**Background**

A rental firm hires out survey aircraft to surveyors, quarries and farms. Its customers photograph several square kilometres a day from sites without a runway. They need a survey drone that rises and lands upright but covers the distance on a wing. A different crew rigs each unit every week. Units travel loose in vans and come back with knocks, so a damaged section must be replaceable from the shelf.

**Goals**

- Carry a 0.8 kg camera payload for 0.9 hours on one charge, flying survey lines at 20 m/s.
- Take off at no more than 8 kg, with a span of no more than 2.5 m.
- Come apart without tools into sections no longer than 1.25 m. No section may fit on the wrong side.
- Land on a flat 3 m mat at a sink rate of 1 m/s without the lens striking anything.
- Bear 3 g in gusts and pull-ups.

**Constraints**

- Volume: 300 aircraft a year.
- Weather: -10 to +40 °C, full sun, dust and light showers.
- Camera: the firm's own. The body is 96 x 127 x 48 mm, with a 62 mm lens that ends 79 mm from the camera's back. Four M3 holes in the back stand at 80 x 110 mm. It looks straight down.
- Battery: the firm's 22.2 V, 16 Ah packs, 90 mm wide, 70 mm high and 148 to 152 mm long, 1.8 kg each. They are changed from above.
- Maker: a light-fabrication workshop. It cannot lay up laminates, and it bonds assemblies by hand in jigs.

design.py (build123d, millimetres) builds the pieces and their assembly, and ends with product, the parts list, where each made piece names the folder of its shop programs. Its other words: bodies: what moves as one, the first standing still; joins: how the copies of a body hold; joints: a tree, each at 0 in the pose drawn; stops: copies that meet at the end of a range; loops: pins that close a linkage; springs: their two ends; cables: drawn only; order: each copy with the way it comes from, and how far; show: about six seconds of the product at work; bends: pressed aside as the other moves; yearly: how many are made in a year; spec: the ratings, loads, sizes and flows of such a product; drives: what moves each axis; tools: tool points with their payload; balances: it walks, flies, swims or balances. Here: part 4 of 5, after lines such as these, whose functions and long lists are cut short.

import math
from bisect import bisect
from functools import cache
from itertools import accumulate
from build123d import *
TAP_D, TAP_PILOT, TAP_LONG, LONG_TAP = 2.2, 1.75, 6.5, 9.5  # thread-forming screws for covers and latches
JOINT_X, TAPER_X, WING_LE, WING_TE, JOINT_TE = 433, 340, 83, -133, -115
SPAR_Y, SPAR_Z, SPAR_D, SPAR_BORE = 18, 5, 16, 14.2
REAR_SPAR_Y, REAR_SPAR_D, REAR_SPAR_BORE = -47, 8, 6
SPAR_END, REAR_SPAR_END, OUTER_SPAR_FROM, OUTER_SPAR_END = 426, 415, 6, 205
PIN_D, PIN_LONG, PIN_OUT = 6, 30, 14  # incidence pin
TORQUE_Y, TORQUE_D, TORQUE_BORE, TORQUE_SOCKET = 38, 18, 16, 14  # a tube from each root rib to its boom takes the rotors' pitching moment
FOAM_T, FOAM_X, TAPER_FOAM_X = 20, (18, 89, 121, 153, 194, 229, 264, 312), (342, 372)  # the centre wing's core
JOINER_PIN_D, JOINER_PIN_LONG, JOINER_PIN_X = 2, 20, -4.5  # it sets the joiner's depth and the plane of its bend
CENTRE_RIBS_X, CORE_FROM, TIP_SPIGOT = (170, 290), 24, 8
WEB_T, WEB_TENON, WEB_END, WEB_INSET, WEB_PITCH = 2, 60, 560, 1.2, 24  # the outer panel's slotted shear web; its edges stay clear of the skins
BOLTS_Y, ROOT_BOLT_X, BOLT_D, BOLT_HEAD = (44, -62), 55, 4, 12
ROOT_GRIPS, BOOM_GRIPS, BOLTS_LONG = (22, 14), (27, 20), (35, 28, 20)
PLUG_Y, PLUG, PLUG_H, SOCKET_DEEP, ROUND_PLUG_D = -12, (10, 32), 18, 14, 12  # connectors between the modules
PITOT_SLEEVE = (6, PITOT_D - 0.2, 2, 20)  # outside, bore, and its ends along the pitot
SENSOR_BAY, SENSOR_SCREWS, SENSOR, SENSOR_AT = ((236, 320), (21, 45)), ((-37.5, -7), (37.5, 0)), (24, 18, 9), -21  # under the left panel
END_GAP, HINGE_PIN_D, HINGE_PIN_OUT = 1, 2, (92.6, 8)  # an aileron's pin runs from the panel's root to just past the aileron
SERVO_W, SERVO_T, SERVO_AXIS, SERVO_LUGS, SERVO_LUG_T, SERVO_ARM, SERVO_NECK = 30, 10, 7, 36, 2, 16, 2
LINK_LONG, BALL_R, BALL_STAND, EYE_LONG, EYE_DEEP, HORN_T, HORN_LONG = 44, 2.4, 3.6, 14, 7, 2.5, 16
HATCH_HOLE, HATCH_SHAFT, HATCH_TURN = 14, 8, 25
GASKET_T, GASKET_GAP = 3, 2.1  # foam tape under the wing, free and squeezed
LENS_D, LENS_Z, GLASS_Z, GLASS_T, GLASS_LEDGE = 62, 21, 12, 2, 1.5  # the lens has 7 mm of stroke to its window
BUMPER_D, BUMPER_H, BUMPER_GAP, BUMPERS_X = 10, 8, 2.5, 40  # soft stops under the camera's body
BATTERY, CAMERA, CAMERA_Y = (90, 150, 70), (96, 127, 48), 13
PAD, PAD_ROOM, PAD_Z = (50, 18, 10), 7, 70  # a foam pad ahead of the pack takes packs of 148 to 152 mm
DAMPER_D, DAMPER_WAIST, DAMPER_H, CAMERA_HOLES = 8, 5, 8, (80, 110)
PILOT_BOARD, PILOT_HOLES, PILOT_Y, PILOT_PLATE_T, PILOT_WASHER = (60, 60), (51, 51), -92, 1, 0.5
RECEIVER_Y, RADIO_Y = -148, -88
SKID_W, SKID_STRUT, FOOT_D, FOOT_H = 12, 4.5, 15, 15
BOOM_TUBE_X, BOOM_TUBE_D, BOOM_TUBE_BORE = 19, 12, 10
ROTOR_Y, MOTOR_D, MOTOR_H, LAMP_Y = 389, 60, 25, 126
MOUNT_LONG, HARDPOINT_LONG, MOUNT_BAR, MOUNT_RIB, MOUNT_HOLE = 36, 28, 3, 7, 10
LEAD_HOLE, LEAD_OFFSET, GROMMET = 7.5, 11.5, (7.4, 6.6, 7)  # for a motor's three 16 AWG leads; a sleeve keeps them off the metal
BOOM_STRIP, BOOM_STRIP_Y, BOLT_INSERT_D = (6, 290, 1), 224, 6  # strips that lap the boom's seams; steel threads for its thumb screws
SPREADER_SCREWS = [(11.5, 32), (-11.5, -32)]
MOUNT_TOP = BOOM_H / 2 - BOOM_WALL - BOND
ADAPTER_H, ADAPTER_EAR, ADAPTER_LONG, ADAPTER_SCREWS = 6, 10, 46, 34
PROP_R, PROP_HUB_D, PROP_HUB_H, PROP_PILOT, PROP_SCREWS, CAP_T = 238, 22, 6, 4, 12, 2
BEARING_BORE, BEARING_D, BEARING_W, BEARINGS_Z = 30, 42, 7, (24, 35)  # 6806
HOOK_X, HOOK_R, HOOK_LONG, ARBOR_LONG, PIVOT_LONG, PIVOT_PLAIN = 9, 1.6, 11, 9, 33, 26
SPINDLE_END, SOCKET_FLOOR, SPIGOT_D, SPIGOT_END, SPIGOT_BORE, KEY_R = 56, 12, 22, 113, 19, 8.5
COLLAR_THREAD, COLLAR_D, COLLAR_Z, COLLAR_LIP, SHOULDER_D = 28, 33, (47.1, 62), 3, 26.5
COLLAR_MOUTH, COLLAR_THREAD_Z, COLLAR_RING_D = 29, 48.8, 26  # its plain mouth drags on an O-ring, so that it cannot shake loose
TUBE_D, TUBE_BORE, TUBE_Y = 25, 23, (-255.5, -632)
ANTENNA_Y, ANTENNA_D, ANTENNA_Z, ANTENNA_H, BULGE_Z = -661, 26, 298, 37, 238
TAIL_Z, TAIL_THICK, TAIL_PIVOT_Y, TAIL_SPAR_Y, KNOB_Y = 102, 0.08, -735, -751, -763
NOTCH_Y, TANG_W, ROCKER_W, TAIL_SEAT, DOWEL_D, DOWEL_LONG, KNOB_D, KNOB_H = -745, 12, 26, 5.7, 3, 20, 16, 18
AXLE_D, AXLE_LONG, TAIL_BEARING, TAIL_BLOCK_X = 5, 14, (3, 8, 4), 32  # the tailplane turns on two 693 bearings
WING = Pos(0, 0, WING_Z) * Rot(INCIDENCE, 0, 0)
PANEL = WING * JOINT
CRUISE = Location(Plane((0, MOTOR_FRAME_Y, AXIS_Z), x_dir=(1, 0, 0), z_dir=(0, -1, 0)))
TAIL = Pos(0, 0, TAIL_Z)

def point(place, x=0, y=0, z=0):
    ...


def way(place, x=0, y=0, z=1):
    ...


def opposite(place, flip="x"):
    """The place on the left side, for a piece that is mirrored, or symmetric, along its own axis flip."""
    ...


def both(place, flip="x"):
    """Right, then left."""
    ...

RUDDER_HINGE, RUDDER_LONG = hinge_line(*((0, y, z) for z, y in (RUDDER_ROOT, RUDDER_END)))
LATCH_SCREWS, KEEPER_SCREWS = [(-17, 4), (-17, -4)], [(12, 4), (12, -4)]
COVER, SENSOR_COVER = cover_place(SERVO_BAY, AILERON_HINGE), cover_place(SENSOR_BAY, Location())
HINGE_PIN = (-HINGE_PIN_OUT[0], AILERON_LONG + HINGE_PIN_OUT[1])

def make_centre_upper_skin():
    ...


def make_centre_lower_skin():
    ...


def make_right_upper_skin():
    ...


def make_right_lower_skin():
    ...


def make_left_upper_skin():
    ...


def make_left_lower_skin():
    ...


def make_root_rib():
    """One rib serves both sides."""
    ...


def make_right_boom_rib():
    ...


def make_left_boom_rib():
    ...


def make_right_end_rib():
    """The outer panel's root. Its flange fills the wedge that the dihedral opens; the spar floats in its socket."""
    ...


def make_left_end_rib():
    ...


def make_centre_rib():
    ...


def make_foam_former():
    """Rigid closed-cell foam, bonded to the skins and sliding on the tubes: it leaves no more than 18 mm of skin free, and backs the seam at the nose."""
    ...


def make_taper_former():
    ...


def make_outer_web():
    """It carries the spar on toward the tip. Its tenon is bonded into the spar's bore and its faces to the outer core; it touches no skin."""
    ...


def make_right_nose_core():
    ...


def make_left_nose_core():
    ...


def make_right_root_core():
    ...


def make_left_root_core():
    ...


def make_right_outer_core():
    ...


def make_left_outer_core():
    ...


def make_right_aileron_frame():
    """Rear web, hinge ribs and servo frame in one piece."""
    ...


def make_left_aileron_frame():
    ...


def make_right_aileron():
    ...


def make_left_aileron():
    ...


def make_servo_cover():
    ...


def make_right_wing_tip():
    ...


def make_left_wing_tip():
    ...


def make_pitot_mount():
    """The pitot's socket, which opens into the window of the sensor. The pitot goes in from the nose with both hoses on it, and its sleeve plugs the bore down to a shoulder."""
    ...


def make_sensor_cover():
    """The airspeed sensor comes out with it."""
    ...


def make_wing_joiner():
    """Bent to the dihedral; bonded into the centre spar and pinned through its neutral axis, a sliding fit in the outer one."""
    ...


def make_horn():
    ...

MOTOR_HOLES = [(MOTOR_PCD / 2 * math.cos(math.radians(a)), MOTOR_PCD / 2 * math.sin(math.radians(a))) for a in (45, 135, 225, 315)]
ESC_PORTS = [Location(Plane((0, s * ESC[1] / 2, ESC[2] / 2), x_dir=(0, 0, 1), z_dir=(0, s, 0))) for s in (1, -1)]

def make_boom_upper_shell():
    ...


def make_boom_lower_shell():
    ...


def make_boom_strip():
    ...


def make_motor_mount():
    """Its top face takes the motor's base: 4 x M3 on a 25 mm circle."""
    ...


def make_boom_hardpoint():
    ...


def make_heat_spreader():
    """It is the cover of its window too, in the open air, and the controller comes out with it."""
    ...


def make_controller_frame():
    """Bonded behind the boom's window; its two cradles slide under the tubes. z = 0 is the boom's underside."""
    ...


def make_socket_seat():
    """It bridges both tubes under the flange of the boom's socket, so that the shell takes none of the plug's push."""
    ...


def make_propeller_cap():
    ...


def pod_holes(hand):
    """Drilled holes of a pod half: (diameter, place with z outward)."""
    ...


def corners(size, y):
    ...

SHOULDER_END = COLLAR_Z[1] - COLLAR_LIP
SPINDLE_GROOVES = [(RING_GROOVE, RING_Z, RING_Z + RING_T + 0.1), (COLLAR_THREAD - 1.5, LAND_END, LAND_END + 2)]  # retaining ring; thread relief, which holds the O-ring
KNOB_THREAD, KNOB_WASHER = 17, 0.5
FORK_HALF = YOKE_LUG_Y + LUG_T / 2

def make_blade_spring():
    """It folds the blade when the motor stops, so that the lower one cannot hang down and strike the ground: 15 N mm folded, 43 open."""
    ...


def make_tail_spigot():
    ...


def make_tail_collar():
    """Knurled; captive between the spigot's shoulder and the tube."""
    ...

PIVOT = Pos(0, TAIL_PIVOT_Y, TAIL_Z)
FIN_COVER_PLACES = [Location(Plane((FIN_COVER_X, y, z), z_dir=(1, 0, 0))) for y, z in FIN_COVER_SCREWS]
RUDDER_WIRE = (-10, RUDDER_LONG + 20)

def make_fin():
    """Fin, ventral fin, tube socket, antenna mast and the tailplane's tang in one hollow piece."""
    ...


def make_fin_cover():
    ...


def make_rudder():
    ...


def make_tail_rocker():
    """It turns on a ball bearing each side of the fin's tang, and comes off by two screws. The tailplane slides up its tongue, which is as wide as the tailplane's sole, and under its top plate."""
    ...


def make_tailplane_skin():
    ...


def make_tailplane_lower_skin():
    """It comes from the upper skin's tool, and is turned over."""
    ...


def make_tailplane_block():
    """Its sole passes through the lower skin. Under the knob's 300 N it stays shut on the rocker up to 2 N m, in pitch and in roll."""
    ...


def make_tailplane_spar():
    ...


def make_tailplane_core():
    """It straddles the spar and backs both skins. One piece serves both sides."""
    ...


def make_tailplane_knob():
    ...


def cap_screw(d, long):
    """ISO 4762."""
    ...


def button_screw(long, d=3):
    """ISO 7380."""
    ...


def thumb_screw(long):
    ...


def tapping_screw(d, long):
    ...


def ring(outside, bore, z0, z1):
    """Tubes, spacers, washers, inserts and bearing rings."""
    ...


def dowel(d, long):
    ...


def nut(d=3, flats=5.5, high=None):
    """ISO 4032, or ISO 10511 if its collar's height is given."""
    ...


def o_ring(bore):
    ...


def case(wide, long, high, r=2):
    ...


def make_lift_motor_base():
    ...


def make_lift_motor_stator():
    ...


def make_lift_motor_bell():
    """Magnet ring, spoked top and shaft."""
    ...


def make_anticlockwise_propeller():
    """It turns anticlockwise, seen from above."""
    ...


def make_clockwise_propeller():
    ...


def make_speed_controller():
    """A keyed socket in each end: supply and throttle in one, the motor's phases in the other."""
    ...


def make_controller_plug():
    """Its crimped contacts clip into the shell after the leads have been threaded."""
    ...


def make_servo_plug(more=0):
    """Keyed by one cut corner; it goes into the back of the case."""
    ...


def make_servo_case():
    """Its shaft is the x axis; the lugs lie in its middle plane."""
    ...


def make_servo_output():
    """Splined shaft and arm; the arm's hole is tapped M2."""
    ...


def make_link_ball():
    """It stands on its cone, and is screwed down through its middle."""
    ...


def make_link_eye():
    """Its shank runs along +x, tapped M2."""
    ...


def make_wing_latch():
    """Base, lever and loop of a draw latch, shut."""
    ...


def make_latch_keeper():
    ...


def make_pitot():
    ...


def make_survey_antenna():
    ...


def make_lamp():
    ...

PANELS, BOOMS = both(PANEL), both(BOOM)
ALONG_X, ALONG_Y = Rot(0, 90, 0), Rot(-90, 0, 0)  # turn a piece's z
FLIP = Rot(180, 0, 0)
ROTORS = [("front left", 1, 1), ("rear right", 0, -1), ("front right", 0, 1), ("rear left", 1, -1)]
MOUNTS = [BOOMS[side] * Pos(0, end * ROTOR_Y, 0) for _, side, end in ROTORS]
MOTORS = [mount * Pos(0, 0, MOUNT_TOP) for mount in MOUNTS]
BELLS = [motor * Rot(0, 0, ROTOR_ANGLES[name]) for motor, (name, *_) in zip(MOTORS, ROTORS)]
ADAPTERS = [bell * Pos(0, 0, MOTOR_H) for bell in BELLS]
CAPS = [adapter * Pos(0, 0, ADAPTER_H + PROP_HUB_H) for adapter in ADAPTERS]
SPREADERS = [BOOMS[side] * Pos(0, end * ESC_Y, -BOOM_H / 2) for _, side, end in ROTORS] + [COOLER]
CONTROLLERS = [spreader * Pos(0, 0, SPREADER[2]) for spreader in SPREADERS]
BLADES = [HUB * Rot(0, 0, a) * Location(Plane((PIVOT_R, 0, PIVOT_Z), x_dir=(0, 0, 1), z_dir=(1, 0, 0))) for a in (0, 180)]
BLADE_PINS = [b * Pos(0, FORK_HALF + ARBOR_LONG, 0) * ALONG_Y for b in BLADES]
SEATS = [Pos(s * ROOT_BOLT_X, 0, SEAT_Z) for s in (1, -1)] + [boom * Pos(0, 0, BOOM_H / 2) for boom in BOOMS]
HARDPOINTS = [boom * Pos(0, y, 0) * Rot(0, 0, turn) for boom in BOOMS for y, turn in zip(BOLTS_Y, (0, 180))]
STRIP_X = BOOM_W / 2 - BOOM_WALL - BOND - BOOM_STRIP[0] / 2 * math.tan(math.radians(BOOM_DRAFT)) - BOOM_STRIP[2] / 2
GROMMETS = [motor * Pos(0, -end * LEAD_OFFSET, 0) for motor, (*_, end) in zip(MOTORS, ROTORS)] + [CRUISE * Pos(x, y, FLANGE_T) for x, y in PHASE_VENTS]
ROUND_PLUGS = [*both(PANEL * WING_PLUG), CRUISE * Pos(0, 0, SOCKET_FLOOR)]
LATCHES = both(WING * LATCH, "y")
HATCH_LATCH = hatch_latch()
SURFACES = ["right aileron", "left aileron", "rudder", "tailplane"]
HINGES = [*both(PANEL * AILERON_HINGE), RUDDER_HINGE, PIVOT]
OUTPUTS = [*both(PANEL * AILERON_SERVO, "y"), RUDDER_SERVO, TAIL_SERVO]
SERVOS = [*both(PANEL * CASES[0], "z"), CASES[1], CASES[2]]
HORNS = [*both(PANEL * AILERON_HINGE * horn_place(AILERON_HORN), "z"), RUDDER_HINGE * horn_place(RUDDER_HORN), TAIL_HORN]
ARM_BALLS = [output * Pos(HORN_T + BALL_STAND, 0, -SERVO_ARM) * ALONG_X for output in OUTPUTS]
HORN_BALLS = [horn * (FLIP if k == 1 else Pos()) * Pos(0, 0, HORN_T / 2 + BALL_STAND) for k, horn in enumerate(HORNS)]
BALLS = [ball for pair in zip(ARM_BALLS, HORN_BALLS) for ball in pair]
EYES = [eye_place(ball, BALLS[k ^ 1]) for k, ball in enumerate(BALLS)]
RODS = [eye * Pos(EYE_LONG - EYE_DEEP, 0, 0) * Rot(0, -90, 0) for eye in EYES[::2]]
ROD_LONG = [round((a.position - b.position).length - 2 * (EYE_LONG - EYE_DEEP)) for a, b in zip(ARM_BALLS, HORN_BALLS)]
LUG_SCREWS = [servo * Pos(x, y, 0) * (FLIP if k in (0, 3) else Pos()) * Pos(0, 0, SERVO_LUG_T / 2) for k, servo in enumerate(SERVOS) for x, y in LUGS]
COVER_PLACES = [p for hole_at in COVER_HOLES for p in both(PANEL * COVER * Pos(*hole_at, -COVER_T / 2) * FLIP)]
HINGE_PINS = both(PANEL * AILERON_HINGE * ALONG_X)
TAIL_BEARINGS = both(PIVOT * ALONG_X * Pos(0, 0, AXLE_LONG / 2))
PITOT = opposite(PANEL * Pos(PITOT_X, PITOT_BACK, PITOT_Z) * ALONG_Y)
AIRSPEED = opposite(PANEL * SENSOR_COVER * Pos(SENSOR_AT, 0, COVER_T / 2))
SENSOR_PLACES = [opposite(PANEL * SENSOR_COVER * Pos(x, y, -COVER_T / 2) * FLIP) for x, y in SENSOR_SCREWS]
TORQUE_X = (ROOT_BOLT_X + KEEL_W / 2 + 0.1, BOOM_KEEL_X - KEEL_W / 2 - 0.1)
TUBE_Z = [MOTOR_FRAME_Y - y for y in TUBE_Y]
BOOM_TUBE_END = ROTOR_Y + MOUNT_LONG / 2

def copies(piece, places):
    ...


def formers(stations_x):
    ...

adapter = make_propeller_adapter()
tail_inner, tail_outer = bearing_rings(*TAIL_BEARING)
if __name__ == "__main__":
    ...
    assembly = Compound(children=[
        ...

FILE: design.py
        *copies(make_blade_spring(), BLADES),  # Blade spring
        *copies(ring(6, 3.2, -ARBOR_LONG, 0), BLADE_PINS),  # Spring arbor
        *copies(cap_screw(3, PIVOT_LONG), BLADE_PINS),  # Blade screw
        *copies(nut(high=4), [pin * Pos(0, 0, -2 * FORK_HALF - ARBOR_LONG) * FLIP for pin in BLADE_PINS]),  # Blade nut

        WING * make_centre_upper_skin(),  # Centre upper skin-1
        WING * make_centre_lower_skin(),  # Centre lower skin-1
        WING * Pos(0, SPAR_Y, SPAR_Z) * ALONG_X * ring(SPAR_D, SPAR_BORE, -SPAR_END, SPAR_END),  # Centre spar-1
        WING * Pos(0, REAR_SPAR_Y, SPAR_Z) * ALONG_X * ring(REAR_SPAR_D, REAR_SPAR_BORE, -REAR_SPAR_END, REAR_SPAR_END),  # Rear spar-1
        *copies(ring(TORQUE_D, TORQUE_BORE, *TORQUE_X), both(WING * Pos(0, TORQUE_Y, SPAR_Z) * ALONG_X)),  # Torque tube
        *copies(make_root_rib(), both(WING * Pos(ROOT_BOLT_X, 0, 0))),  # Root rib
        *copies(make_centre_rib(), formers(CENTRE_RIBS_X)),  # Centre rib
        *copies(make_foam_former(), formers(FOAM_X)),  # Foam former
        *copies(make_taper_former(), formers(TAPER_FOAM_X)),  # Taper former
        WING * make_right_boom_rib(),  # Right boom rib-1
        WING * make_left_boom_rib(),  # Left boom rib-1
        *copies(make_wing_joiner(), both(WING * Pos(JOINT_X, SPAR_Y, SPAR_Z), "y")),  # Wing joiner
        *copies(dowel(JOINER_PIN_D, JOINER_PIN_LONG), both(WING * Pos(JOINT_X + JOINER_PIN_X, SPAR_Y - JOINER_PIN_LONG / 2, SPAR_Z) * ALONG_Y)),  # Joiner pin
        *copies(thumb_screw(BOLTS_LONG[0]), [seat * Pos(0, BOLTS_Y[0], BOOM_GRIPS[0]) for seat in SEATS[2:]]),  # Long thumb screw
        *copies(thumb_screw(BOLTS_LONG[1]), [seat * Pos(0, BOLTS_Y[0], ROOT_GRIPS[0]) for seat in SEATS[:2]] + [seat * Pos(0, BOLTS_Y[1], BOOM_GRIPS[1]) for seat in SEATS[2:]]),  # Thumb screw
        *copies(thumb_screw(BOLTS_LONG[2]), [seat * Pos(0, BOLTS_Y[1], ROOT_GRIPS[1]) for seat in SEATS[:2]]),  # Short thumb screw
        *copies(make_wing_latch(), LATCHES),  # Wing latch
        *copies(make_latch_keeper(), LATCHES),  # Latch keeper
        *copies(tapping_screw(TAP_D, TAP_LONG), [latch * Pos(x, y, 1) for latch in LATCHES for x, y in LATCH_SCREWS + KEEPER_SCREWS]),  # Wing latch screw

        PANELS[0] * make_right_upper_skin(),  # Right upper skin-1
        PANELS[0] * make_right_lower_skin(),  # Right lower skin-1
        PANELS[1] * make_left_upper_skin(),  # Left upper skin-1
        PANELS[1] * make_left_lower_skin(),  # Left lower skin-1
        PANELS[0] * make_right_end_rib(),  # Right end rib-1
        PANELS[1] * make_left_end_rib(),  # Left end rib-1
        PANELS[0] * make_right_aileron_frame(),  # Right aileron frame-1
        PANELS[1] * make_left_aileron_frame(),  # Left aileron frame-1
        PANELS[0] * make_right_wing_tip(),  # Right wing tip-1
        PANELS[1] * make_left_wing_tip(),  # Left wing tip-1
        HINGES[0] * make_right_aileron(),  # Right aileron-1
        HINGES[1] * make_left_aileron(),  # Left aileron-1
        *copies(ring(HINGE_PIN_D, 0, *HINGE_PIN), HINGE_PINS),  # Hinge pin
        *copies(ring(SPAR_D, SPAR_BORE, OUTER_SPAR_FROM, OUTER_SPAR_END), both(PANEL * Pos(0, SPAR_Y, SPAR_Z) * ALONG_X)),  # Outer spar
        *copies(dowel(PIN_D, PIN_LONG), both(PANEL * Pos(-PIN_OUT, REAR_SPAR_Y, SPAR_Z) * ALONG_X)),  # Incidence pin
        *copies(make_outer_web(), both(PANEL * Pos(0, SPAR_Y, 0) * Location(Plane.XZ), "z")),  # Outer web
        PANELS[0] * make_right_nose_core(),  # Right nose core-1
        PANELS[1] * make_left_nose_core(),  # Left nose core-1
        PANELS[0] * make_right_root_core(),  # Right root core-1
        PANELS[1] * make_left_root_core(),  # Left root core-1
        PANELS[0] * make_right_outer_core(),  # Right outer core-1
        PANELS[1] * make_left_outer_core(),  # Left outer core-1
        *copies(make_servo_cover(), both(PANEL * COVER, "z")),  # Servo cover
        *copies(tapping_screw(TAP_D, TAP_LONG), COVER_PLACES + SENSOR_PLACES),  # Cover screw
        PANELS[1] * make_pitot_mount(),  # Pitot mount-1
        PITOT * ring(*PITOT_SLEEVE),  # Pitot sleeve-1
        PITOT * make_pitot(),  # Pitot tube-1
        opposite(PANEL * SENSOR_COVER, "z") * make_sensor_cover(),  # Sensor cover-1
        AIRSPEED * case(*SENSOR, 1),  # Airspeed sensor-1

        *copies(make_servo_case(), SERVOS),  # Servo case
        *copies(make_servo_plug(), SERVOS),  # Servo plug
        *copies(make_servo_output(), OUTPUTS),  # Servo output
        *copies(tapping_screw(TAP_D, TAP_LONG), LUG_SCREWS),  # Servo screw
        *copies(make_horn(), HORNS),  # Horn
        *copies(make_link_ball(), BALLS),  # Link ball
        *copies(make_link_eye(), EYES),  # Link eye
        *copies(cap_screw(2, 8), [ball * Pos(0, 0, 1.9) for ball in BALLS]),  # Link screw
        *copies(nut(2, 4), [eye * Pos(EYE_LONG, 0, 0) * ALONG_X for eye in EYES]),  # Link nut
        *copies(ring(2, 0, -ROD_LONG[0], 0), RODS[:3]),  # Pushrod
        RODS[3] * ring(2, 0, -ROD_LONG[3], 0),  # Tail pushrod-1

        *copies(make_boom_upper_shell(), BOOMS),  # Boom upper shell
        *copies(make_boom_lower_shell(), BOOMS),  # Boom lower shell
        *copies(make_boom_strip(), [boom * Pos(s * STRIP_X, end * BOOM_STRIP_Y, 0) * ALONG_X for boom in BOOMS for end in (1, -1) for s in (1, -1)]),  # Boom strip
        *copies(ring(BOOM_TUBE_D, BOOM_TUBE_BORE, -BOOM_TUBE_END, BOOM_TUBE_END), [boom * Pos(s * BOOM_TUBE_X, 0, 0) * ALONG_Y for boom in BOOMS for s in (1, -1)]),  # Boom tube
        *copies(make_boom_hardpoint(), HARDPOINTS),  # Boom hardpoint
        *copies(ring(BOLT_INSERT_D, BOLT_D, -MOUNT_RIB, 0), [place * Pos(0, 0, MOUNT_TOP) for place in HARDPOINTS]),  # Boom insert
        *copies(make_motor_mount(), MOUNTS),  # Motor mount
        *copies(ring(*GROMMET[:2], -GROMMET[2], 0), GROMMETS),  # Lead grommet
        *copies(make_controller_frame(), SPREADERS[:4]),  # Controller frame
        *copies(make_socket_seat(), [boom * Pos(0, PLUG_Y, 0) for boom in BOOMS]),  # Socket seat
        *copies(make_heat_spreader(), SPREADERS),  # Heat spreader
        *copies(tapping_screw(TAP_D, TAP_LONG), [s * Pos(x, y, 0) * FLIP for s in SPREADERS for x, y in SPREADER_SCREWS]),  # Controller screw
        *copies(make_speed_controller(), CONTROLLERS),  # Speed controller
        *copies(make_controller_plug(), [place * port for place in CONTROLLERS for port in ESC_PORTS]),  # Controller plug
        BOOMS[0] * Pos(0, LAMP_Y, MOUNT_TOP - 1) * make_lamp(),  # Green lamp-1
        BOOMS[1] * Pos(0, LAMP_Y, MOUNT_TOP - 1) * make_lamp(),  # Red lamp-1
        *copies(make_lift_motor_base(), MOTORS),  # Lift motor base
        *copies(make_lift_motor_stator(), MOTORS),  # Lift motor stator
        *copies(ring(9, PROP_PILOT + 0.04, 0, 4), [motor * Pos(0, 0, z) for motor in MOTORS for z in (2, 15)]),  # Lift motor bearing
        *copies(make_lift_motor_bell(), BELLS),  # Lift motor bell
        *copies(cap_screw(3, 8), [motor * Pos(x, y, -MOUNT_BAR) * FLIP for motor in MOTORS for x, y in MOTOR_HOLES]),  # Motor screw
        *copies(adapter, ADAPTERS[:2]),  # Red adapter
        *copies(adapter, ADAPTERS[2:]),  # Blue adapter
        *copies(cap_screw(3, 10), [a * Pos(0, s * ADAPTER_SCREWS / 2, ADAPTER_EAR - 3.5) for a in ADAPTERS for s in (1, -1)]),  # Adapter screw
        *copies(make_anticlockwise_propeller(), [cap * Pos(0, 0, -PROP_HUB_H / 2) for cap in CAPS[:2]]),  # Anticlockwise propeller
        *copies(make_clockwise_propeller(), [cap * Pos(0, 0, -PROP_HUB_H / 2) for cap in CAPS[2:]]),  # Clockwise propeller
        *copies(make_propeller_cap(), CAPS),  # Propeller cap
        *copies(button_screw(12), [cap * Pos(s * PROP_SCREWS / 2, 0, CAP_T) for cap in CAPS for s in (1, -1)]),  # Propeller screw

        CRUISE * make_tail_spigot(),  # Tail spigot-1
        CRUISE * make_tail_collar(),  # Tail collar-1

        CRUISE * Pos(0, 0, COLLAR_THREAD_Z - 1) * o_ring(COLLAR_RING_D),  # Collar ring-1
        CRUISE * ring(TUBE_D, TUBE_BORE, *TUBE_Z),  # Tail tube-1
        Location() * make_fin(),  # Fin-1
        Location() * make_fin_cover(),  # Fin cover-1
        *copies(tapping_screw(TAP_D, LONG_TAP), FIN_COVER_PLACES),  # Fin screw
        RUDDER_HINGE * make_rudder(),  # Rudder-1
        RUDDER_HINGE * ALONG_X * ring(HINGE_PIN_D, 0, *RUDDER_WIRE),  # Rudder wire-1
        Pos(0, ANTENNA_Y, ANTENNA_Z) * make_survey_antenna(),  # Survey antenna-1
        PIVOT * ALONG_X * ring(AXLE_D, TAIL_BEARING[0], -AXLE_LONG / 2, AXLE_LONG / 2),  # Tail axle-1
        *copies(tail_inner, TAIL_BEARINGS),  # Tail bearing inner
        *copies(tail_outer, TAIL_BEARINGS),  # Tail bearing outer
        *copies(button_screw(10), [place * Pos(0, 0, TAIL_BEARING[2]) for place in TAIL_BEARINGS]),  # Axle screw
        PIVOT * make_tail_rocker(),  # Tail rocker-1
        TAIL * make_tailplane_skin(),  # Tailplane skin-1
        TAIL * Rot(0, 180, 0) * make_tailplane_lower_skin(),  # Tailplane lower skin-1
        TAIL * make_tailplane_block(),  # Tailplane block-1
        TAIL * Pos(0, TAIL_SPAR_Y, 0) * Location(Plane.XZ) * make_tailplane_spar(),  # Tailplane spar-1
        *copies(make_tailplane_core(), [TAIL, TAIL * Rot(0, 180, 0)]),  # Tailplane core
        Pos(0, KNOB_Y, TAIL_Z + TAIL_SEAT) * ring(9, 4.3, 0, KNOB_WASHER),  # Knob washer-1
        Pos(0, KNOB_Y, TAIL_Z + TAIL_SEAT + KNOB_WASHER) * make_tailplane_knob(),  # Tailplane knob-1
    ])


# ---------------------------------------------------------------- the product

def some(name, *numbers):
    return [f"{name}-{k}" for k in numbers]


def share(name, k, each):
    """The k-th set (from 0) of each copies."""
    return some(name, *range(k * each + 1, (k + 1) * each + 1))


def xyz(v):
    return [round(c, 3) for c in Vector(v)]


def made(material, finish, *names):
    return {name: {"folder": name.lower().replace(" ", "_"), "material": material, "finish": finish} for name in names}


def unit(name, finish, grams, material="ABS", **more):
    return {"bought": name, "finish": finish, "material": material, "grams": grams, **more}


def carbon(d, bore, long, lay=""):
    return unit(f"roll-wrapped carbon fibre tube {d} x {bore:g} x {long:.0f}{lay}", "#26262a plastic", round(math.pi / 4 * (d * d - bore * bore) * long * 0.00155), "carbon fibre")


def thread(d, start, end, male=False, pitch=None):
    return {"male": male, "d": d, "pitch": pitch or {2: 0.4, 3: 0.5, 4: 0.7}[d], "from": xyz(start), "to": xyz(end)}


def thumb(long):
    return unit(f"thumb screw with folding ring and captive spring washer, M4 x {long}", "stainless steel", 7, "stainless steel 304", threads=[thread(BOLT_D, (0, 0, 0), (0, 0, -long), True)])


def damper(name):
    return unit(name, "black rubber", 1.5, "rubber", threads=[thread(3, (0, 0, 0), (0, 0, -6), True), thread(3, (0, 0, DAMPER_H), (0, 0, DAMPER_H - 4))])


WHITE, BLACK, GREY, DARK = "#f4f5f7 paint", "#17171a plastic", "#5d626e plastic", "#1b1b1f anodised aluminium"
LIFT_MOTOR, SERVO = "outrunner motor 5311, 300 rpm/V, 22.2 V 700 W", "thin digital servo 30 x 10 x 30, 7.4 V 0.7 N m, with plug-in lead"
CRUISE_MOTOR, CRUISE_BEARING = "frameless outrunner motor 5214, 450 rpm/V, 22.2 V 650 W", "ball bearing 6806-2Z/C3 30 x 42 x 7, 14000 rpm"
TAIL_BEARING_NAME, CONTROLLER = "stainless ball bearing 693-ZZ 3 x 8 x 4", "brushless speed controller 50 V 60 A, with keyed plugs"
POWER_LINK = "keyed blind-mate connector, 2 power contacts 90 A and 10 signal, floating 0.5 mm"
GASKET_TAPE = f"closed-cell EPDM foam tape 5 x {GASKET_T}, self-adhesive"
SIGNAL_LINK, BATTERY_LINK = "keyed round connector, 8 contacts and coax", "keyed anti-spark battery connector, 180 A"
STANDARD = {"Latch seal": "ORING 8x1.5", "Collar ring": "ORING 26x1.5", "Knob washer": "DIN137 M4", "Controller screw": "TAPPING 2.2x6.5", "Board washer": "NYLON M3",
            "Latch screw": "ISO4762 M3x16", "Latch insert": "INSERT M3x4", "M4 insert": "INSERT M4x6", "M3 insert": "INSERT M3x4", "Spindle insert": "INSERT M3x6", "Spindle screw": "ISO4762 M3x10",
            "Damper screw": "ISO7380 M3x6", "Board screw": "ISO7380 M3x14", "Board nut": "ISO10511 M3", "Damper nut": "ISO4032 M3", "Belly screw": "ISO7380 M3x8", "Dowel": "ISO2338 3x20", "Axle screw": "ISO7380 M3x10",
            "Fin screw": "TAPPING 2.2x9.5", "Bezel screw": "TAPPING 2.2x9.5", "Wing latch screw": "TAPPING 2.2x6.5", "Cover screw": "TAPPING 2.2x6.5", "Servo screw": "TAPPING 2.2x6.5", "Joiner pin": "ISO2338 2x20", "Guide pin": "ISO2338 4x16",
            "Incidence pin": "ISO2338 6x30", "Link screw": "ISO4762 M2x8", "Link nut": "ISO4032 M2", "Pushrod": f"ROD M2x{ROD_LONG[0]}", "Tail pushrod": f"ROD M2x{ROD_LONG[3]}", "Motor screw": "ISO4762 M3x8",
            "Adapter screw": "ISO4762 M3x10", "Propeller screw": "ISO7380 M3x12"}
PIECES = {
    **made("ABS", WHITE, "Pod right half", "Pod left half", "Hatch", "Centre upper skin", "Centre lower skin", "Right upper skin", "Right lower skin", "Left upper skin", "Left lower skin",
           "Tailplane skin", "Tailplane lower skin", "Servo cover", "Sensor cover"),
    **made("PC", WHITE, "Boom upper shell", "Boom lower shell"),
    **made("ABS", "white plastic", "Boom strip"),
    **made("PA12", WHITE, "Right wing tip", "Left wing tip", "Right aileron", "Left aileron", "Fin", "Fin cover", "Rudder", "Wing saddle", "Belly cover", "Cooler seat"),
    **made("PA12", "white plastic", "Root rib", "Right boom rib", "Left boom rib", "Right end rib", "Left end rib", "Right aileron frame", "Left aileron frame", "Pitot mount", "Hatch rim", "Tailplane block",
           "Belly rim", "Controller frame", "Socket seat", "Socket bracket", "Latch plate", "Seam strap"),
    **made("PA12", BLACK, "Latch bezel", "Latch knob", "Latch hub", "Motor frame", "Tail rocker", "Front skid", "Rear skid"),
    **made("plywood", "plywood", "Nose frame", "Floor frame", "Front frame", "Rear frame", "Battery tray", "Camera deck", "Avionics tray", "Centre rib", "Tailplane spar"),
    **made("foam", "white foam", "Foam former", "Taper former", "Right nose core", "Left nose core", "Right root core", "Left root core", "Right outer core", "Left outer core", "Tailplane core"),
    **made("aluminium 6061-T6", "aluminium", "Heat spreader", "Horn", "Bearing spacer"),
    **made("aluminium 6061-T6", DARK, "Cruise hub", "Blade yoke", "Wing joiner", "Boom hardpoint", "Motor mount"),
    **made("aluminium 6061-T6", "#3c3f46 anodised aluminium", "Propeller cap"),
    **made("aluminium 7075-T6", DARK, "Spindle", "Tail spigot", "Tail collar", "Tailplane knob", "Outer web"),
    **made("stainless steel 304", "stainless steel", "Inertia plate"),
    "Latch bar": {"folder": "latch_bar", "material": "spring steel", "finish": "zinc steel", "flexible": True},
    "Blade spring": {"folder": "blade_spring", "material": "spring steel", "finish": "zinc steel", "flexible": True},
    **made("FR4", "green plastic", "Power board", "Autopilot board"),
    "Red adapter": {"folder": "propeller_adapter", "material": "aluminium 6061-T6", "finish": "#a3202a anodised aluminium"},
    "Blue adapter": {"folder": "propeller_adapter", "material": "aluminium 6061-T6", "finish": "#2560a8 anodised aluminium"},
    **{name: {"bought": standard} for name, standard in STANDARD.items()},
    "Side screw": {"bought": "TAPPING 2.9x6.5", "finish": "blackened steel"},
    "Yoke screw": {"bought": "ISO7380 M3x10", "finish": "stainless steel"},
    "Blade nut": {"bought": "ISO10511 M3", "finish": "stainless steel"},
    "Foot": unit(f"rubber buffer {FOOT_D} x {FOOT_H}, M4 stud, 45 Shore A", "black rubber", 4, "rubber", threads=[thread(BOLT_D, (0, 0, 0), (0, 0, 6), True)]),
    "Boom insert": unit(f"stainless threaded insert, screw-locking M4 in M6, {MOUNT_RIB} long", "stainless steel", 0.8, "stainless steel 304",
                        threads=[thread(BOLT_D, (0, 0, 0), (0, 0, -MOUNT_RIB)), thread(BOLT_INSERT_D, (0, 0, 0), (0, 0, -MOUNT_RIB), True, 1)]),
    "Tail axle": unit(f"stainless spacer {AXLE_D} x {AXLE_LONG}, tapped M3", "stainless steel", 1.4, "stainless steel 304", threads=[thread(3, (0, 0, -AXLE_LONG / 2), (0, 0, AXLE_LONG / 2))]),
    "Tail bearing inner": unit(TAIL_BEARING_NAME, "stainless steel", 0.3, "stainless steel 304"),
    "Tail bearing outer": unit(TAIL_BEARING_NAME, "stainless steel", 0.5, "stainless steel 304"),
    "Front gasket": unit(GASKET_TAPE, "black foam", 0.3, "foam"), "Rear gasket": unit(GASKET_TAPE, "black foam", 0.4, "foam"),
    "Green lamp": {"bought": "LED 3", "finish": "green plastic"},
    "Red lamp": {"bought": "LED 3", "finish": "red plastic"},
    "Long thumb screw": thumb(BOLTS_LONG[0]), "Thumb screw": thumb(BOLTS_LONG[1]), "Short thumb screw": thumb(BOLTS_LONG[2]),
    "Centre spar": carbon(SPAR_D, SPAR_BORE, 2 * SPAR_END), "Rear spar": carbon(REAR_SPAR_D, REAR_SPAR_BORE, 2 * REAR_SPAR_END), "Outer spar": carbon(SPAR_D, SPAR_BORE, OUTER_SPAR_END - OUTER_SPAR_FROM),
    "Boom tube": carbon(BOOM_TUBE_D, BOOM_TUBE_BORE, 2 * BOOM_TUBE_END), "Tail tube": carbon(TUBE_D, TUBE_BORE, TUBE_Z[1] - TUBE_Z[0]),
    "Torque tube": carbon(TORQUE_D, TORQUE_BORE, TORQUE_X[1] - TORQUE_X[0], ", laid at 45 degrees"),
    "Hinge pin": unit(f"pultruded carbon fibre rod {HINGE_PIN_D} x {HINGE_PIN[1] - HINGE_PIN[0]:.0f}", "#26262a plastic", 2, "carbon fibre"),
    "Lift motor base": unit(LIFT_MOTOR, DARK, 19, "aluminium 6061-T6", threads=[thread(3, (x, y, 0), (x, y, 5.5)) for x, y in MOTOR_HOLES]),
    "Lift motor stator": unit(LIFT_MOTOR, "copper", 88, "copper"),
    "Lift motor bearing": unit(LIFT_MOTOR, "steel", 1, "bearing steel 100Cr6"),
    "Lift motor bell": unit(LIFT_MOTOR, DARK, 64, "steel C45", threads=[thread(3, (0, s * ADAPTER_SCREWS / 2, MOTOR_H), (0, s * ADAPTER_SCREWS / 2, 20)) for s in (1, -1)]),
    "Anticlockwise propeller": unit("carbon propeller 18.7 x 6.1 inch, anticlockwise", GREY, 33, "carbon fibre"),
    "Clockwise propeller": unit("carbon propeller 18.7 x 6.1 inch, clockwise", GREY, 33, "carbon fibre"),
    "Cruise stator": unit(CRUISE_MOTOR, "copper", 78, "copper"),
    "Cruise magnet ring": unit(CRUISE_MOTOR, "steel", 40, "steel C45"),
    "Cruise bearing inner": unit(CRUISE_BEARING, "steel", 9, "bearing steel 100Cr6"),
    "Cruise bearing outer": unit(CRUISE_BEARING, "steel", 15, "bearing steel 100Cr6"),
    "Wave spring": unit("wave spring washer 30.2 x 34.5 x 0.3, free height 2, 40 N at 1", "steel", 0.6, "spring steel", flexible=True),
    "Retaining ring": unit("retaining ring DIN 471 30 x 1.5", "steel", 3.3, "spring steel", flexible=True),
    "Cruise blade": unit("carbon folding propeller blade 13 x 8 inch, 8 mm root", BLACK, 10, "carbon fibre"),
    "Blade screw": unit(f"propeller pivot screw M3 x {PIVOT_LONG}, 12.9, plain for {PIVOT_PLAIN}", "blackened steel", 2.2, "alloy steel 42CrMo4", threads=[thread(3, (0, 0, -PIVOT_PLAIN), (0, 0, -PIVOT_LONG), True)]),
    "Spring arbor": unit(f"aluminium spacer 6 x 3.2 x {ARBOR_LONG}", DARK, 0.5, "aluminium 6061-T6"),
    "Speed controller": unit(CONTROLLER, BLACK, 22), "Controller plug": unit(CONTROLLER, "yellow plastic", 2, "PA6"),
    "Servo case": unit(SERVO, "#8c2330 anodised aluminium", 21, "aluminium 6061-T6"),
    "Servo plug": unit(SERVO, BLACK, 0.3, "PA6"),
    "Servo output": unit(SERVO, "aluminium", 2, "aluminium 6061-T6", threads=[thread(2, (HORN_T, 0, -SERVO_ARM), (0, 0, -SERVO_ARM))]),
    "Link ball": unit("ball link M2", "steel", 0.4, "stainless steel 304"),
    "Link eye": unit("ball link M2", BLACK, 0.3, "PA6", threads=[thread(2, (EYE_LONG, 0, 0), (EYE_LONG - EYE_DEEP - 0.8, 0, 0))]),
    "Rudder wire": unit(f"stainless spring wire {HINGE_PIN_D} x {RUDDER_WIRE[1] - RUDDER_WIRE[0]:.0f}", "stainless steel", 4, "stainless steel 304"),
    "Wing latch": unit("miniature draw latch", "stainless steel", 4, "stainless steel 304"),
    "Latch keeper": unit("miniature draw latch", "stainless steel", 1.5, "stainless steel 304"),
    "Power socket": unit(POWER_LINK, "yellow plastic", 7, "PA6"), "Power plug": unit(POWER_LINK, "yellow plastic", 7, "PA6"),
    "Signal socket": unit(SIGNAL_LINK, BLACK, 3, "PA6"), "Signal plug": unit(SIGNAL_LINK, BLACK, 3, "PA6"),
    "Battery socket": unit(BATTERY_LINK, "yellow plastic", 14, "PA6"), "Battery plug": unit(BATTERY_LINK, "yellow plastic", 16, "PA6"),
    "Battery": unit("lithium battery pack 22.2 V 16 Ah 15C, with 175 A fuse, protection board and thermistor", "#2b3d5c plastic", 1800),
    "Battery pad": unit("closed-cell EPDM foam pad {} x {} x {}, self-adhesive".format(*PAD), "black foam", 1.2, "foam"),
    "Battery strap": unit("hook and loop strap 20 mm", "black fabric", 6, "fabric"),
    "Camera": unit("mapping camera 42 MP with 35 mm lens, 7.4 V", BLACK, 680, threads=[thread(3, (x, y, 0), (x, y, -8)) for x, y in corners(CAMERA_HOLES, 0)]),
    "Window glass": unit(f"optical window {LENS_D} x {GLASS_T}", "clear", 15, "glass"),
    "Camera bumper": unit(f"rubber bumper {BUMPER_D} x {BUMPER_H}, self-adhesive, 40 Shore A, 20 N/mm", "black rubber", 0.7, "rubber"),
    "Barometer cap": unit("open-cell foam cap for a barometer, self-adhesive rim", "black foam", 0.1, "foam"),
    "Camera damper": damper("silicone bobbin mount 8 x 8, M3, 6 N/mm"),  # the camera swings at 30 Hz, half of the rotors' speed in hover
    "Autopilot damper": damper("silicone gel bobbin mount 8 x 8, M3, 0.5 N/mm"),
    "Board spacer": unit("nylon spacer 6 x 3.2 x 5", "white plastic", 0.2, "PA6"),
    "Satellite receiver": unit("dual RTK satellite receiver with time pulse and event input, 5 V", "aluminium", 30),
    "Telemetry radio": unit("telemetry radio with aerial, 5 V 1 W", "aluminium", 32),
    "Navigation antenna": unit("satellite antenna with compass, 5 V", "#33364a plastic", 20),
    "Survey antenna": unit("helical RTK antenna, SMA", BLACK, 18),
    "Pitot tube": unit("pitot-static tube 4 mm, with two hose barbs", BLACK, 5, "aluminium 6061-T6"),
    "Pitot sleeve": unit("silicone tube 6 x 3.8 x 18", "black rubber", 0.4, "rubber"),
    "Lead grommet": unit("silicone sleeve {} x {} x {}".format(*GROMMET), "black rubber", 0.1, "rubber"),
    "Airspeed sensor": unit("airspeed sensor with compass, 5 V", "green plastic", 5),
}
PIECES["Spindle"]["threads"] = [thread(COLLAR_THREAD, (0, 0, SPINDLE_END), (0, 0, SPINDLE_GROOVES[1][2]), True, 1)]
PIECES["Tail collar"]["threads"] = [thread(COLLAR_THREAD, (0, 0, COLLAR_THREAD_Z), (0, 0, SHOULDER_END - 2), False, 1)]

HANDS = ("Right", "Left")
ADAPTER_COPIES = some("Red adapter", 1, 2) + some("Blue adapter", 1, 2)
PROPELLER_COPIES = some("Anticlockwise propeller", 1, 2) + some("Clockwise propeller", 1, 2)
ROD_COPIES = some("Pushrod", 1, 2, 3) + ["Tail pushrod-1"]
TAILPLANE_SKINS = ["Tailplane skin-1", "Tailplane lower skin-1"]
SURFACE_COPIES = [["Right aileron-1"], ["Left aileron-1"], ["Rudder-1"], ["Tail rocker-1", "M4 insert-5", "Tailplane block-1", "Tailplane spar-1", "Knob washer-1", "Tailplane knob-1",
                  *TAILPLANE_SKINS, *some("Tail bearing outer", 1, 2), *some("Tailplane core", 1, 2)]]
ON_BOOM = [[k for k, (_, side, _) in enumerate(ROTORS) if side == boom] for boom in (0, 1)]
THROW, SERVO_THROW = [20, 20, 25, 20], [[-18.7, 18.7], [-18.7, 18.7], [-25, 25], [-33.4, 31.2]]  # each surface, and what its servo turns for that

BODIES = {"frame": [],
          **{f"{name} rotor": [f"Lift motor bell-{k + 1}", ADAPTER_COPIES[k], PROPELLER_COPIES[k], f"Propeller cap-{k + 1}", *share("Adapter screw", k, 2), *share("Propeller screw", k, 2)] for k, (name, *_) in enumerate(ROTORS)},
          "cruise rotor": ["Cruise hub-1", "Cruise magnet ring-1", "Bearing spacer-1", "Blade yoke-1", *some("Cruise bearing outer", 1, 2), *share("Yoke screw", 0, 4),
                           *(f"{name}-{k}" for name in ("Blade spring", "Spring arbor", "Blade screw", "Blade nut") for k in (1, 2))],
          "upper blade": ["Cruise blade-1"], "lower blade": ["Cruise blade-2"],
          "hatch latch": ["Latch knob-1", "Latch hub-1", "Latch bar-1", "Latch screw-1", "Latch insert-1"]}
# Spin throws the cruise blades open, from about 350 rpm; open, they reach below the feet, so the cruise motor runs in flight only.
JOINTS = [*({"name": f"{name} rotor", "type": "hinge", "on": "frame", "moves": f"{name} rotor", "at": xyz(motor.position), "axis": xyz(way(motor))} for (name, *_), motor in zip(ROTORS, MOTORS)),
          {"name": "cruise rotor", "type": "hinge", "on": "frame", "moves": "cruise rotor", "at": xyz(point(CRUISE, z=BEARINGS_Z[1])), "axis": [0, 1, 0]},
          *({"name": name, "type": "hinge", "on": "cruise rotor", "moves": name, "at": xyz(b.position), "axis": xyz(way(b, 0, -1, 0)), "range": [0, 90], "holds_by": "load", "lifted": True} for name, b in zip(("upper blade", "lower blade"), BLADES)),
          {"name": "hatch latch", "type": "hinge", "on": "frame", "moves": "hatch latch", "at": xyz(HATCH_LATCH.position), "axis": [0, 0, 1], "range": [0, HATCH_TURN], "holds_by": ["Latch bar-1", "Hatch rim-1"]}]
STOPS = [*({"joint": name, "at": at, "between": [f"Cruise blade-{k + 1}", "Blade yoke-1"]} for k, name in enumerate(("upper blade", "lower blade")) for at in (0, 90)),
         *({"joint": "hatch latch", "at": at, "between": ["Latch knob-1", "Latch bezel-1"]} for at in (0, HATCH_TURN))]
DRIVES = [*({"joint": f"{name} rotor", "by": [f"Lift motor stator-{k + 1}", f"Lift motor bell-{k + 1}"], "rated": 0.6, "peak": 1.0, "speed": 33000} for k, (name, *_) in enumerate(ROTORS)),
          {"joint": "cruise rotor", "by": ["Cruise stator-1", "Cruise magnet ring-1"], "rated": 0.4, "peak": 0.7, "speed": 48000}]
LOOPS = []
for k, name in enumerate(SURFACES):
    BODIES[name] = [*SURFACE_COPIES[k], f"Horn-{k + 1}", f"Link ball-{2 * k + 2}", f"Link screw-{2 * k + 2}"]
    BODIES[f"{name} servo"] = [f"Servo output-{k + 1}", f"Link ball-{2 * k + 1}", f"Link screw-{2 * k + 1}"]
    BODIES[f"{name} link"] = [ROD_COPIES[k], *share("Link eye", k, 2), *share("Link nut", k, 2)]
    JOINTS += [{"name": f"{name} servo", "type": "hinge", "on": "frame", "moves": f"{name} servo", "at": xyz(OUTPUTS[k].position), "axis": xyz(way(OUTPUTS[k], 1, 0, 0)), "range": SERVO_THROW[k]},
               {"name": name, "type": "hinge", "on": "frame", "moves": name, "at": xyz(HINGES[k].position), "axis": xyz(way(HINGES[k], 1, 0, 0)), "range": [-THROW[k], THROW[k]]},
               {"name": f"{name} link", "type": "ball", "on": f"{name} servo", "moves": f"{name} link", "at": xyz(ARM_BALLS[k].position), "axis": xyz(way(ARM_BALLS[k]))}]
    LOOPS.append({"between": [f"{name} link", name], "type": "ball", "at": xyz(HORN_BALLS[k].position), "axis": xyz(way(HORN_BALLS[k]))})
    DRIVES.append({"joint": f"{name} servo", "by": [f"Servo case-{k + 1}", f"Servo output-{k + 1}"], "rated": 0.25, "peak": 0.7, "speed": 500})


def joined(how, first, *others):
    return [[a, b, how] for a in ([first] if isinstance(first, str) else first) for b in others]


POD_HALVES, CENTRE_SKINS = ["Pod right half-1", "Pod left half-1"], ["Centre upper skin-1", "Centre lower skin-1"]
# The formers of the centre wing, outward from its middle: (x, right copy, left copy)
FORMERS = sorted((x, *share(name, k, 2)) for name, stations_x in (("Centre rib", CENTRE_RIBS_X), ("Foam former", FOAM_X), ("Taper former", TAPER_FOAM_X)) for k, x in enumerate(stations_x))
RIBS_ON_TUBES = [*some("Root rib", 1, 2), "Right boom rib-1", "Left boom rib-1", *share("Centre rib", 0, 2 * len(CENTRE_RIBS_X))]
RIBS_IN_SKINS = [*some("Root rib", 1, 2), *share("Foam former", 0, 2 * len(FOAM_X)), *share("Taper former", 0, 2 * len(TAPER_FOAM_X))]
# Skins grow with warmth far more than carbon and aluminium. The centre wing's are fast to the tubes at the root ribs only and a boom's at its hardpoints only; their ends slide.
# The outer panels' skins lie on foam and meet no metal. Skins and cores are bonded with elastic polyurethane.
# A drop of it in the end rib keeps an aileron's pin in, and is twisted free to draw the pin; the rest of the pin slides.
# Ribs, hardpoints, mounts and fin are threaded on dry, set in bonding jigs by their holes and seats, and then glued. Screws, inserts and plain nuts in metal are set with thread locker.
JOINS = [
    *joined("glue", *POD_HALVES),
    *joined("glue", POD_HALVES, "Front frame-1", "Rear frame-1", "Nose frame-1", "Floor frame-1", "Motor frame-1", "Wing saddle-1", "Hatch rim-1", "Belly rim-1", "Seam strap-1", "Cooler seat-1",
            "Front skid-1", "Rear skid-1", "Navigation antenna-1"),
    *joined("glue", "Front frame-1", "Battery tray-1", "Camera deck-1", "Wing saddle-1", "Belly rim-1"), *joined("glue", "Rear frame-1", "Camera deck-1", "Avionics tray-1", "Wing saddle-1"),
    *joined("glue", "Battery tray-1", "Nose frame-1", "Floor frame-1"), *joined("glue", "Avionics tray-1", "Motor frame-1", "Satellite receiver-1", "Telemetry radio-1"),
    *joined("glue", "Socket bracket-1", "Front frame-1", "Floor frame-1", "Pod right half-1", "Battery socket-1"), *joined("glue", "Nose frame-1", "Battery pad-1"), *joined("glue", "Autopilot board-1", "Barometer cap-1"),
    *joined("glue", "Belly cover-1", "Window glass-1", *share("Camera bumper", 0, 4)), *joined("press", "Belly rim-1", *share("M3 insert", 0, 4)),
    *joined("glue", "Hatch-1", "Latch bezel-1", "Latch plate-1"), *joined("press", "Latch hub-1", "Latch insert-1"), *joined("glue", "Latch hub-1", "Latch bar-1"),
    *joined("press", "Front skid-1", *some("M4 insert", 6, 7)), *joined("press", "Rear skid-1", *some("M4 insert", 8, 9)), *joined("tie", "Battery strap-1", "Battery-1", "Battery tray-1"),
    *joined("press", "Wing saddle-1", *share("M4 insert", 0, 4)), *joined("glue", "Wing saddle-1", *some("Power socket", 1, 2), *some("Guide pin", 1, 2), "Front gasket-1", "Rear gasket-1"),
    *joined("press", "Motor frame-1", *share("Spindle insert", 0, 6)), *joined("glue", "Spindle-1", "Cruise stator-1", "Signal socket-3", *some("Lead grommet", 5, 6)), *joined("press", "Spindle-1", "Dowel-1"),
    *joined("snap", "Retaining ring-1", "Spindle-1"), *joined("glue", "Cruise hub-1", "Cruise magnet ring-1"), *joined("press", "Cruise hub-1", *some("Cruise bearing outer", 1, 2)),
    *joined("glue", *CENTRE_SKINS), *joined("glue", CENTRE_SKINS, *RIBS_IN_SKINS), *joined("glue", ["Centre spar-1", "Rear spar-1"], *RIBS_ON_TUBES), *joined("glue", "Centre spar-1", *some("Wing joiner", 1, 2)),
    *joined("press", "Boom hardpoint-1", "Guide pin-3"), *joined("press", "Boom hardpoint-4", "Guide pin-4"),
    *joined("glue", "Tail spigot-1", "Tail tube-1", "Signal plug-3"), *joined("glue", "Fin-1", "Tail tube-1", "Survey antenna-1", "Rudder wire-1", "Tail axle-1"),
    *joined("glue", "Tail rocker-1", *some("Tail bearing outer", 1, 2)), *joined("press", "Tail rocker-1", "M4 insert-5"), *joined("glue", *TAILPLANE_SKINS),
    *joined("glue", TAILPLANE_SKINS, "Tailplane block-1", "Tailplane spar-1", *some("Tailplane core", 1, 2)), *joined("glue", "Tailplane spar-1", "Tailplane block-1", *some("Tailplane core", 1, 2)),
    *joined("glue", "Pitot mount-1", "Left lower skin-1", "Left upper skin-1"), *joined("press", "Pitot sleeve-1", "Pitot tube-1", "Pitot mount-1"), *joined("glue", "Sensor cover-1", "Airspeed sensor-1"),
    *([f"Heat spreader-{k}", f"Speed controller-{k}", "glue"] for k in range(1, 6)), *([f"Motor mount-{k}", f"Lead grommet-{k}", "glue"] for k in range(1, 5)),
    *([SURFACE_COPIES[k][0], f"Horn-{k + 1}", "glue"] for k in range(4))]
for k, hand in enumerate(HANDS):
    n, skins, shells = k + 1, [f"{hand} upper skin-1", f"{hand} lower skin-1"], [f"Boom upper shell-{k + 1}", f"Boom lower shell-{k + 1}"]
    cores, hardpoints = [f"{hand} {place} core-1" for place in ("nose", "root", "outer")], share("Boom hardpoint", k, 2)
    JOINS += [*joined("glue", *skins), *joined("glue", skins, f"{hand} end rib-1", f"{hand} aileron frame-1", f"{hand} wing tip-1", *cores),
              *joined("glue", f"{hand} end rib-1", f"Incidence pin-{n}", f"Signal plug-{n}", f"Hinge pin-{n}"), *joined("glue", f"Outer web-{n}", f"Outer spar-{n}", cores[2]),
              *joined("glue", f"Root rib-{n}", f"Power plug-{n}", f"Torque tube-{n}"), *joined("glue", f"{hand} boom rib-1", f"Power plug-{n + 2}", f"Signal socket-{n}", f"Torque tube-{n}", f"Joiner pin-{n}"),
              *joined("glue", f"Torque tube-{n}", *some("Centre rib", n, n + 2)),
              *joined("glue", share("Boom tube", k, 2), *hardpoints, f"Socket seat-{n}", *(f"Motor mount-{r + 1}" for r in ON_BOOM[k])), *joined("glue", f"Socket seat-{n}", f"Power socket-{n + 2}"),
              *joined("glue", *shells, ("Green lamp-1", "Red lamp-1")[k], *hardpoints),
              *joined("glue", shells, *share("Boom strip", k, 4)), *joined("glue", shells[1], *(f"Controller frame-{r + 1}" for r in ON_BOOM[k]))]


def put(names, direction=None, travel=40, **more):
    step = {"put": [names] if isinstance(names, str) else names, **more}
    return step if direction is None else {**step, "from": xyz(direction), "travel": travel}


def group(name, *steps):
    return {"group": name, "steps": list(steps)}


UP, DOWN, RIGHT, LEFT, FORE, AFT = (0, 0, 1), (0, 0, -1), (1, 0, 0), (-1, 0, 0), (0, 1, 0), (0, -1, 0)


def servo_steps(k):
    into = way(LUG_SCREWS[2 * k])
    return [put([f"Servo {part}-{k + 1}" for part in ("case", "output", "plug")], into), put(share("Servo screw", k, 2), into)]


def link_steps(k, direction):
    ends = [put(parts, way(EYES[n], -1, 0, 0), 15) for n in (2 * k, 2 * k + 1) for parts in (f"Link nut-{n + 1}", [f"Link eye-{n + 1}", f"Link ball-{n + 1}"])]
    return [put(f"Horn-{k + 1}", way(HORNS[k], 0, -1, 0), 20), group(f"{SURFACES[k]} link", put(ROD_COPIES[k]), *ends), put(f"@{SURFACES[k]} link", direction, 15),
            *(put(f"Link screw-{n + 1}", way(BALLS[n]), 10) for n in (2 * k, 2 * k + 1))]


def outer_panel(k):
    hand, n, up, out, under = HANDS[k], k + 1, way(PANELS[k]), way(PANELS[k], 1 - 2 * k, 0, 0), way(SENSOR_PLACES[0])
    # Both hoses go on the pitot first and lead the way into the window, where they are pushed on the sensor before its cover is put up
    pitot = [group("pitot", put("Pitot tube-1"), put("Pitot sleeve-1", -way(PITOT), 35)), put("@pitot", way(PITOT), 60),
             group("sensor", put("Sensor cover-1"), put("Airspeed sensor-1", -under)), put("@sensor", under), put(some("Cover screw", 5, 6), under)] * k
    return group(f"{hand} panel", put(f"{hand} end rib-1"), put([f"Incidence pin-{n}", f"Signal plug-{n}"], -out), put(f"Outer spar-{n}", out), put(f"Outer web-{n}", out, WEB_TENON + 20),
                 put(f"{hand} outer core-1", out, 320), put(f"{hand} lower skin-1", -up), put([f"{hand} aileron frame-1", *["Pitot mount-1"] * k], up), put([f"{hand} nose core-1", f"{hand} root core-1"], up),
                 put(f"{hand} upper skin-1", up), put(f"{hand} wing tip-1", out),
                 # All that may need changing goes into the closed panel
                 put(f"{hand} aileron-1", way(HINGES[k], 0, -1, 0)), put(f"Hinge pin-{n}", -way(HINGE_PINS[k]), 420), *pitot,
                 *servo_steps(k), put(f"Servo cover-{n}", way(COVER_PLACES[k])), put(some("Cover screw", n, n + 2), way(COVER_PLACES[k])),
                 *link_steps(k, way(ARM_BALLS[k])), put(f"Latch keeper-{n}", way(WING)), put(some("Wing latch screw", 4 * k + 3, 4 * k + 4), way(WING)))


def controller_steps(k):
    inward = way(SPREADERS[k])
    return [group(f"controller {k + 1}", put(f"Heat spreader-{k + 1}"), put([f"Speed controller-{k + 1}", *share("Controller plug", k, 2)], inward)),
            put(f"@controller {k + 1}", -inward), put(share("Controller screw", k, 2), -inward)]


def boom_steps(k):
    n, up, tubes = k + 1, way(BOOMS[k]), share("Boom tube", k, 2)
    steps = [put(f"Boom hardpoint-{2 * k + 1}"), put(tubes, FORE, 470), put(f"Boom hardpoint-{2 * k + 2}", AFT, 380), *(put(f"Motor mount-{r + 1}", (0, ROTORS[r][2], 0)) for r in ON_BOOM[k]),
             put([f"Socket seat-{n}", *(f"Lead grommet-{r + 1}" for r in ON_BOOM[k])], up), put(f"Power socket-{n + 2}", up), put(f"Boom upper shell-{n}", up), put([*share("Boom insert", k, 2), f"Guide pin-{n + 2}"], up),
             put([("Green lamp-1", "Red lamp-1")[k], *share("Boom strip", k, 4)], -up),
             group(f"boom floor {n}", put(f"Boom lower shell-{n}"), put([f"Controller frame-{r + 1}" for r in ON_BOOM[k]], up)), put(f"@boom floor {n}", -up)]
    for r in ON_BOOM[k]:
        steps += [put([f"Lift motor {part}-{r + 1}" for part in ("base", "stator", "bell")] + share("Lift motor bearing", r, 2), up), put(share("Motor screw", r, 4), -up), *controller_steps(r),
                  put(ADAPTER_COPIES[r], up), put(share("Adapter screw", r, 2), up), put(PROPELLER_COPIES[r], up), put(f"Propeller cap-{r + 1}", up), put(share("Propeller screw", r, 2), up)]
    return group(f"{HANDS[k]} boom", *steps)


def cruise_bearing(k):
    return put([f"Cruise bearing outer-{k}", f"Cruise bearing inner-{k}"], AFT)


ORDER = [
    put("Camera deck-1"), put("Front frame-1", FORE), put("Rear frame-1", AFT), put("Battery tray-1", FORE), put("Nose frame-1", FORE), put("Floor frame-1", DOWN),
    group("battery socket", put("Socket bracket-1"), put("Battery socket-1", LEFT)), put("@battery socket", RIGHT), put("Battery pad-1", AFT, 20),
    group("avionics tray", put("Avionics tray-1"), put(share("Autopilot damper", 0, 4), UP), put(share("Damper nut", 0, 4), DOWN)), put("@avionics tray", AFT),
    group("motor frame", put("Motor frame-1"), put(share("Spindle insert", 0, 6), AFT)), put("@motor frame", AFT),
    group("saddle", put("Wing saddle-1"), put(share("M4 insert", 0, 4) + some("Guide pin", 1, 2), UP), put(some("Power socket", 1, 2), DOWN)), put("@saddle", UP),
    group("belly rim", put("Belly rim-1"), put(share("M3 insert", 0, 4), DOWN)), put("@belly rim", DOWN),
    put("Seam strap-1", FORE, 240), put("Pod right half-1", RIGHT, 100), put("Hatch rim-1", LEFT, 180), put("Cooler seat-1", LEFT, 120), put("Pod left half-1", LEFT, 100),
    *(put(f"Side screw-{k + 1}", way(pod_holes(hand)[0][1])) for k, hand in enumerate((1, -1))), put(["Front skid-1", "Rear skid-1"], DOWN), put(some("M4 insert", 6, 7, 8, 9), DOWN),
    put(share("Foot", 0, 4), DOWN), put("Navigation antenna-1", UP),
    # All that may need changing goes into the closed pod, through the wing saddle, the hatch or the belly
    put("Telemetry radio-1", path=[[0, 0, -10], [0, CAMERA_Y - RADIO_Y, 0], [0, 0, -80]]), put("Satellite receiver-1", path=[[0, 0, 10], [0, PILOT_Y - RECEIVER_Y, 0], [0, 0, 70]]),
    put("Inertia plate-1", path=[[0, -2, 0], [0, 0, 70]]), put(share("Board washer", 0, 4), UP, 70), put("Autopilot board-1", path=[[0, -2, 0], [0, 0, 70]]), put([*share("Damper screw", 1, 4), "Barometer cap-1"], UP, 70),
    put(share("Board spacer", 0, 4), UP), put("Power board-1", UP), put(share("Board screw", 0, 4), UP), put(share("Board nut", 0, 4), DOWN, 110),
    group("camera", put("Camera-1"), put(share("Camera damper", 0, 4), UP)), put("@camera", DOWN, 110), put(share("Damper screw", 0, 4), UP),
    group("belly cover", put("Belly cover-1"), put(["Window glass-1", *share("Camera bumper", 0, 4)], UP)), put("@belly cover", DOWN), put(share("Belly screw", 0, 4), DOWN),
    group("spindle", put("Spindle-1"), put(["Dowel-1", "Signal socket-3", *some("Lead grommet", 5, 6)], FORE), put("Cruise stator-1", AFT, 60)), put("@spindle", AFT, 60), put(share("Spindle screw", 0, 6), AFT, 60), *controller_steps(4),
    group("hub", put("Cruise hub-1"), put("Cruise magnet ring-1", FORE), cruise_bearing(1), put("Bearing spacer-1", AFT), cruise_bearing(2)),
    put("@hub", AFT, 60), put("Wave spring-1", AFT), put("Retaining ring-1", AFT), put("Blade yoke-1", AFT), put(share("Yoke screw", 0, 4), AFT), put(some("Blade spring", 1, 2), AFT), put(some("Cruise blade", 1, 2), AFT),
    *(put(f"{name}-{k + 1}", way(pin) * side) for k, pin in enumerate(BLADE_PINS) for name, side in (("Spring arbor", 1), ("Blade screw", 1), ("Blade nut", -1))),
    group("centre wing", put("Root rib-1"), put(["Centre spar-1", "Rear spar-1"], RIGHT, 520), put(list(FORMERS[0][1:]), LEFT, 470), put("Root rib-2", LEFT, 400), put("Torque tube-1", RIGHT), put("Torque tube-2", LEFT),
          *(put([pair[k] for _, *pair in FORMERS[1:]], side, 360) for k, side in enumerate((RIGHT, LEFT))), put("Right boom rib-1", RIGHT, 50), put("Left boom rib-1", LEFT, 50),
          put("Wing joiner-1", RIGHT, 110), put("Wing joiner-2", LEFT, 110), put(some("Joiner pin", 1, 2), way(WING, 0, 1, 0), 80), *(put(f"Signal socket-{k + 1}", way(ROUND_PLUGS[k])) for k in (0, 1)),
          *(put(f"Power plug-{k + 1}", -way(seat)) for k, seat in enumerate(SEATS)), put("Centre lower skin-1", -way(WING)), put("Centre upper skin-1", way(WING))),
    put(["Front gasket-1", "Rear gasket-1"], UP), put("@centre wing", UP), put(some("Thumb screw", 1, 2) + some("Short thumb screw", 1, 2), UP),

    *(step for k, hand in enumerate(HANDS) for step in (
        boom_steps(k), put(f"@{hand} boom", -way(BOOMS[k]), 80), put([f"Long thumb screw-{k + 1}", f"Thumb screw-{k + 3}"], way(BOOMS[k])),
        outer_panel(k), put(f"@{hand} panel", way(PANELS[k], 1 - 2 * k, 0, 0), 140), put(f"Wing latch-{k + 1}", way(WING)), put(some("Wing latch screw", 4 * k + 1, 4 * k + 2), way(WING)))),
    group("tail", put("Tail spigot-1"), put("Signal plug-3", FORE), put("Tail collar-1", AFT, 70), put("Tail tube-1", AFT, 60), put("Fin-1", AFT, 70), put("Survey antenna-1", UP), put("Tail axle-1", RIGHT),
          put("Rudder-1", way(RUDDER_HINGE, 0, -1, 0)), put("Rudder wire-1", way(RUDDER_HINGE, 1, 0, 0), 180), *servo_steps(2), *servo_steps(3), put("Fin cover-1", RIGHT), put(some("Fin screw", 1, 2, 3), RIGHT),
          group("rocker", put("Tail rocker-1"), put("M4 insert-5", DOWN)), put("@rocker", AFT),
          *(put(names, side) for k, side in ((1, RIGHT), (2, LEFT)) for names in ([f"Tail bearing outer-{k}", f"Tail bearing inner-{k}"], f"Axle screw-{k}")),
          *link_steps(2, way(ARM_BALLS[2])), *link_steps(3, RIGHT)),
    put("Collar ring-1", AFT), put("@tail", AFT, 160),
    group("tailplane", put("Tailplane block-1"), put("Tailplane spar-1", UP), put("Tailplane lower skin-1", DOWN), put(some("Tailplane core", 1, 2), UP), put("Tailplane skin-1", UP)),
    put("@tailplane", AFT, 90), put("Knob washer-1", UP), put("Tailplane knob-1", UP),
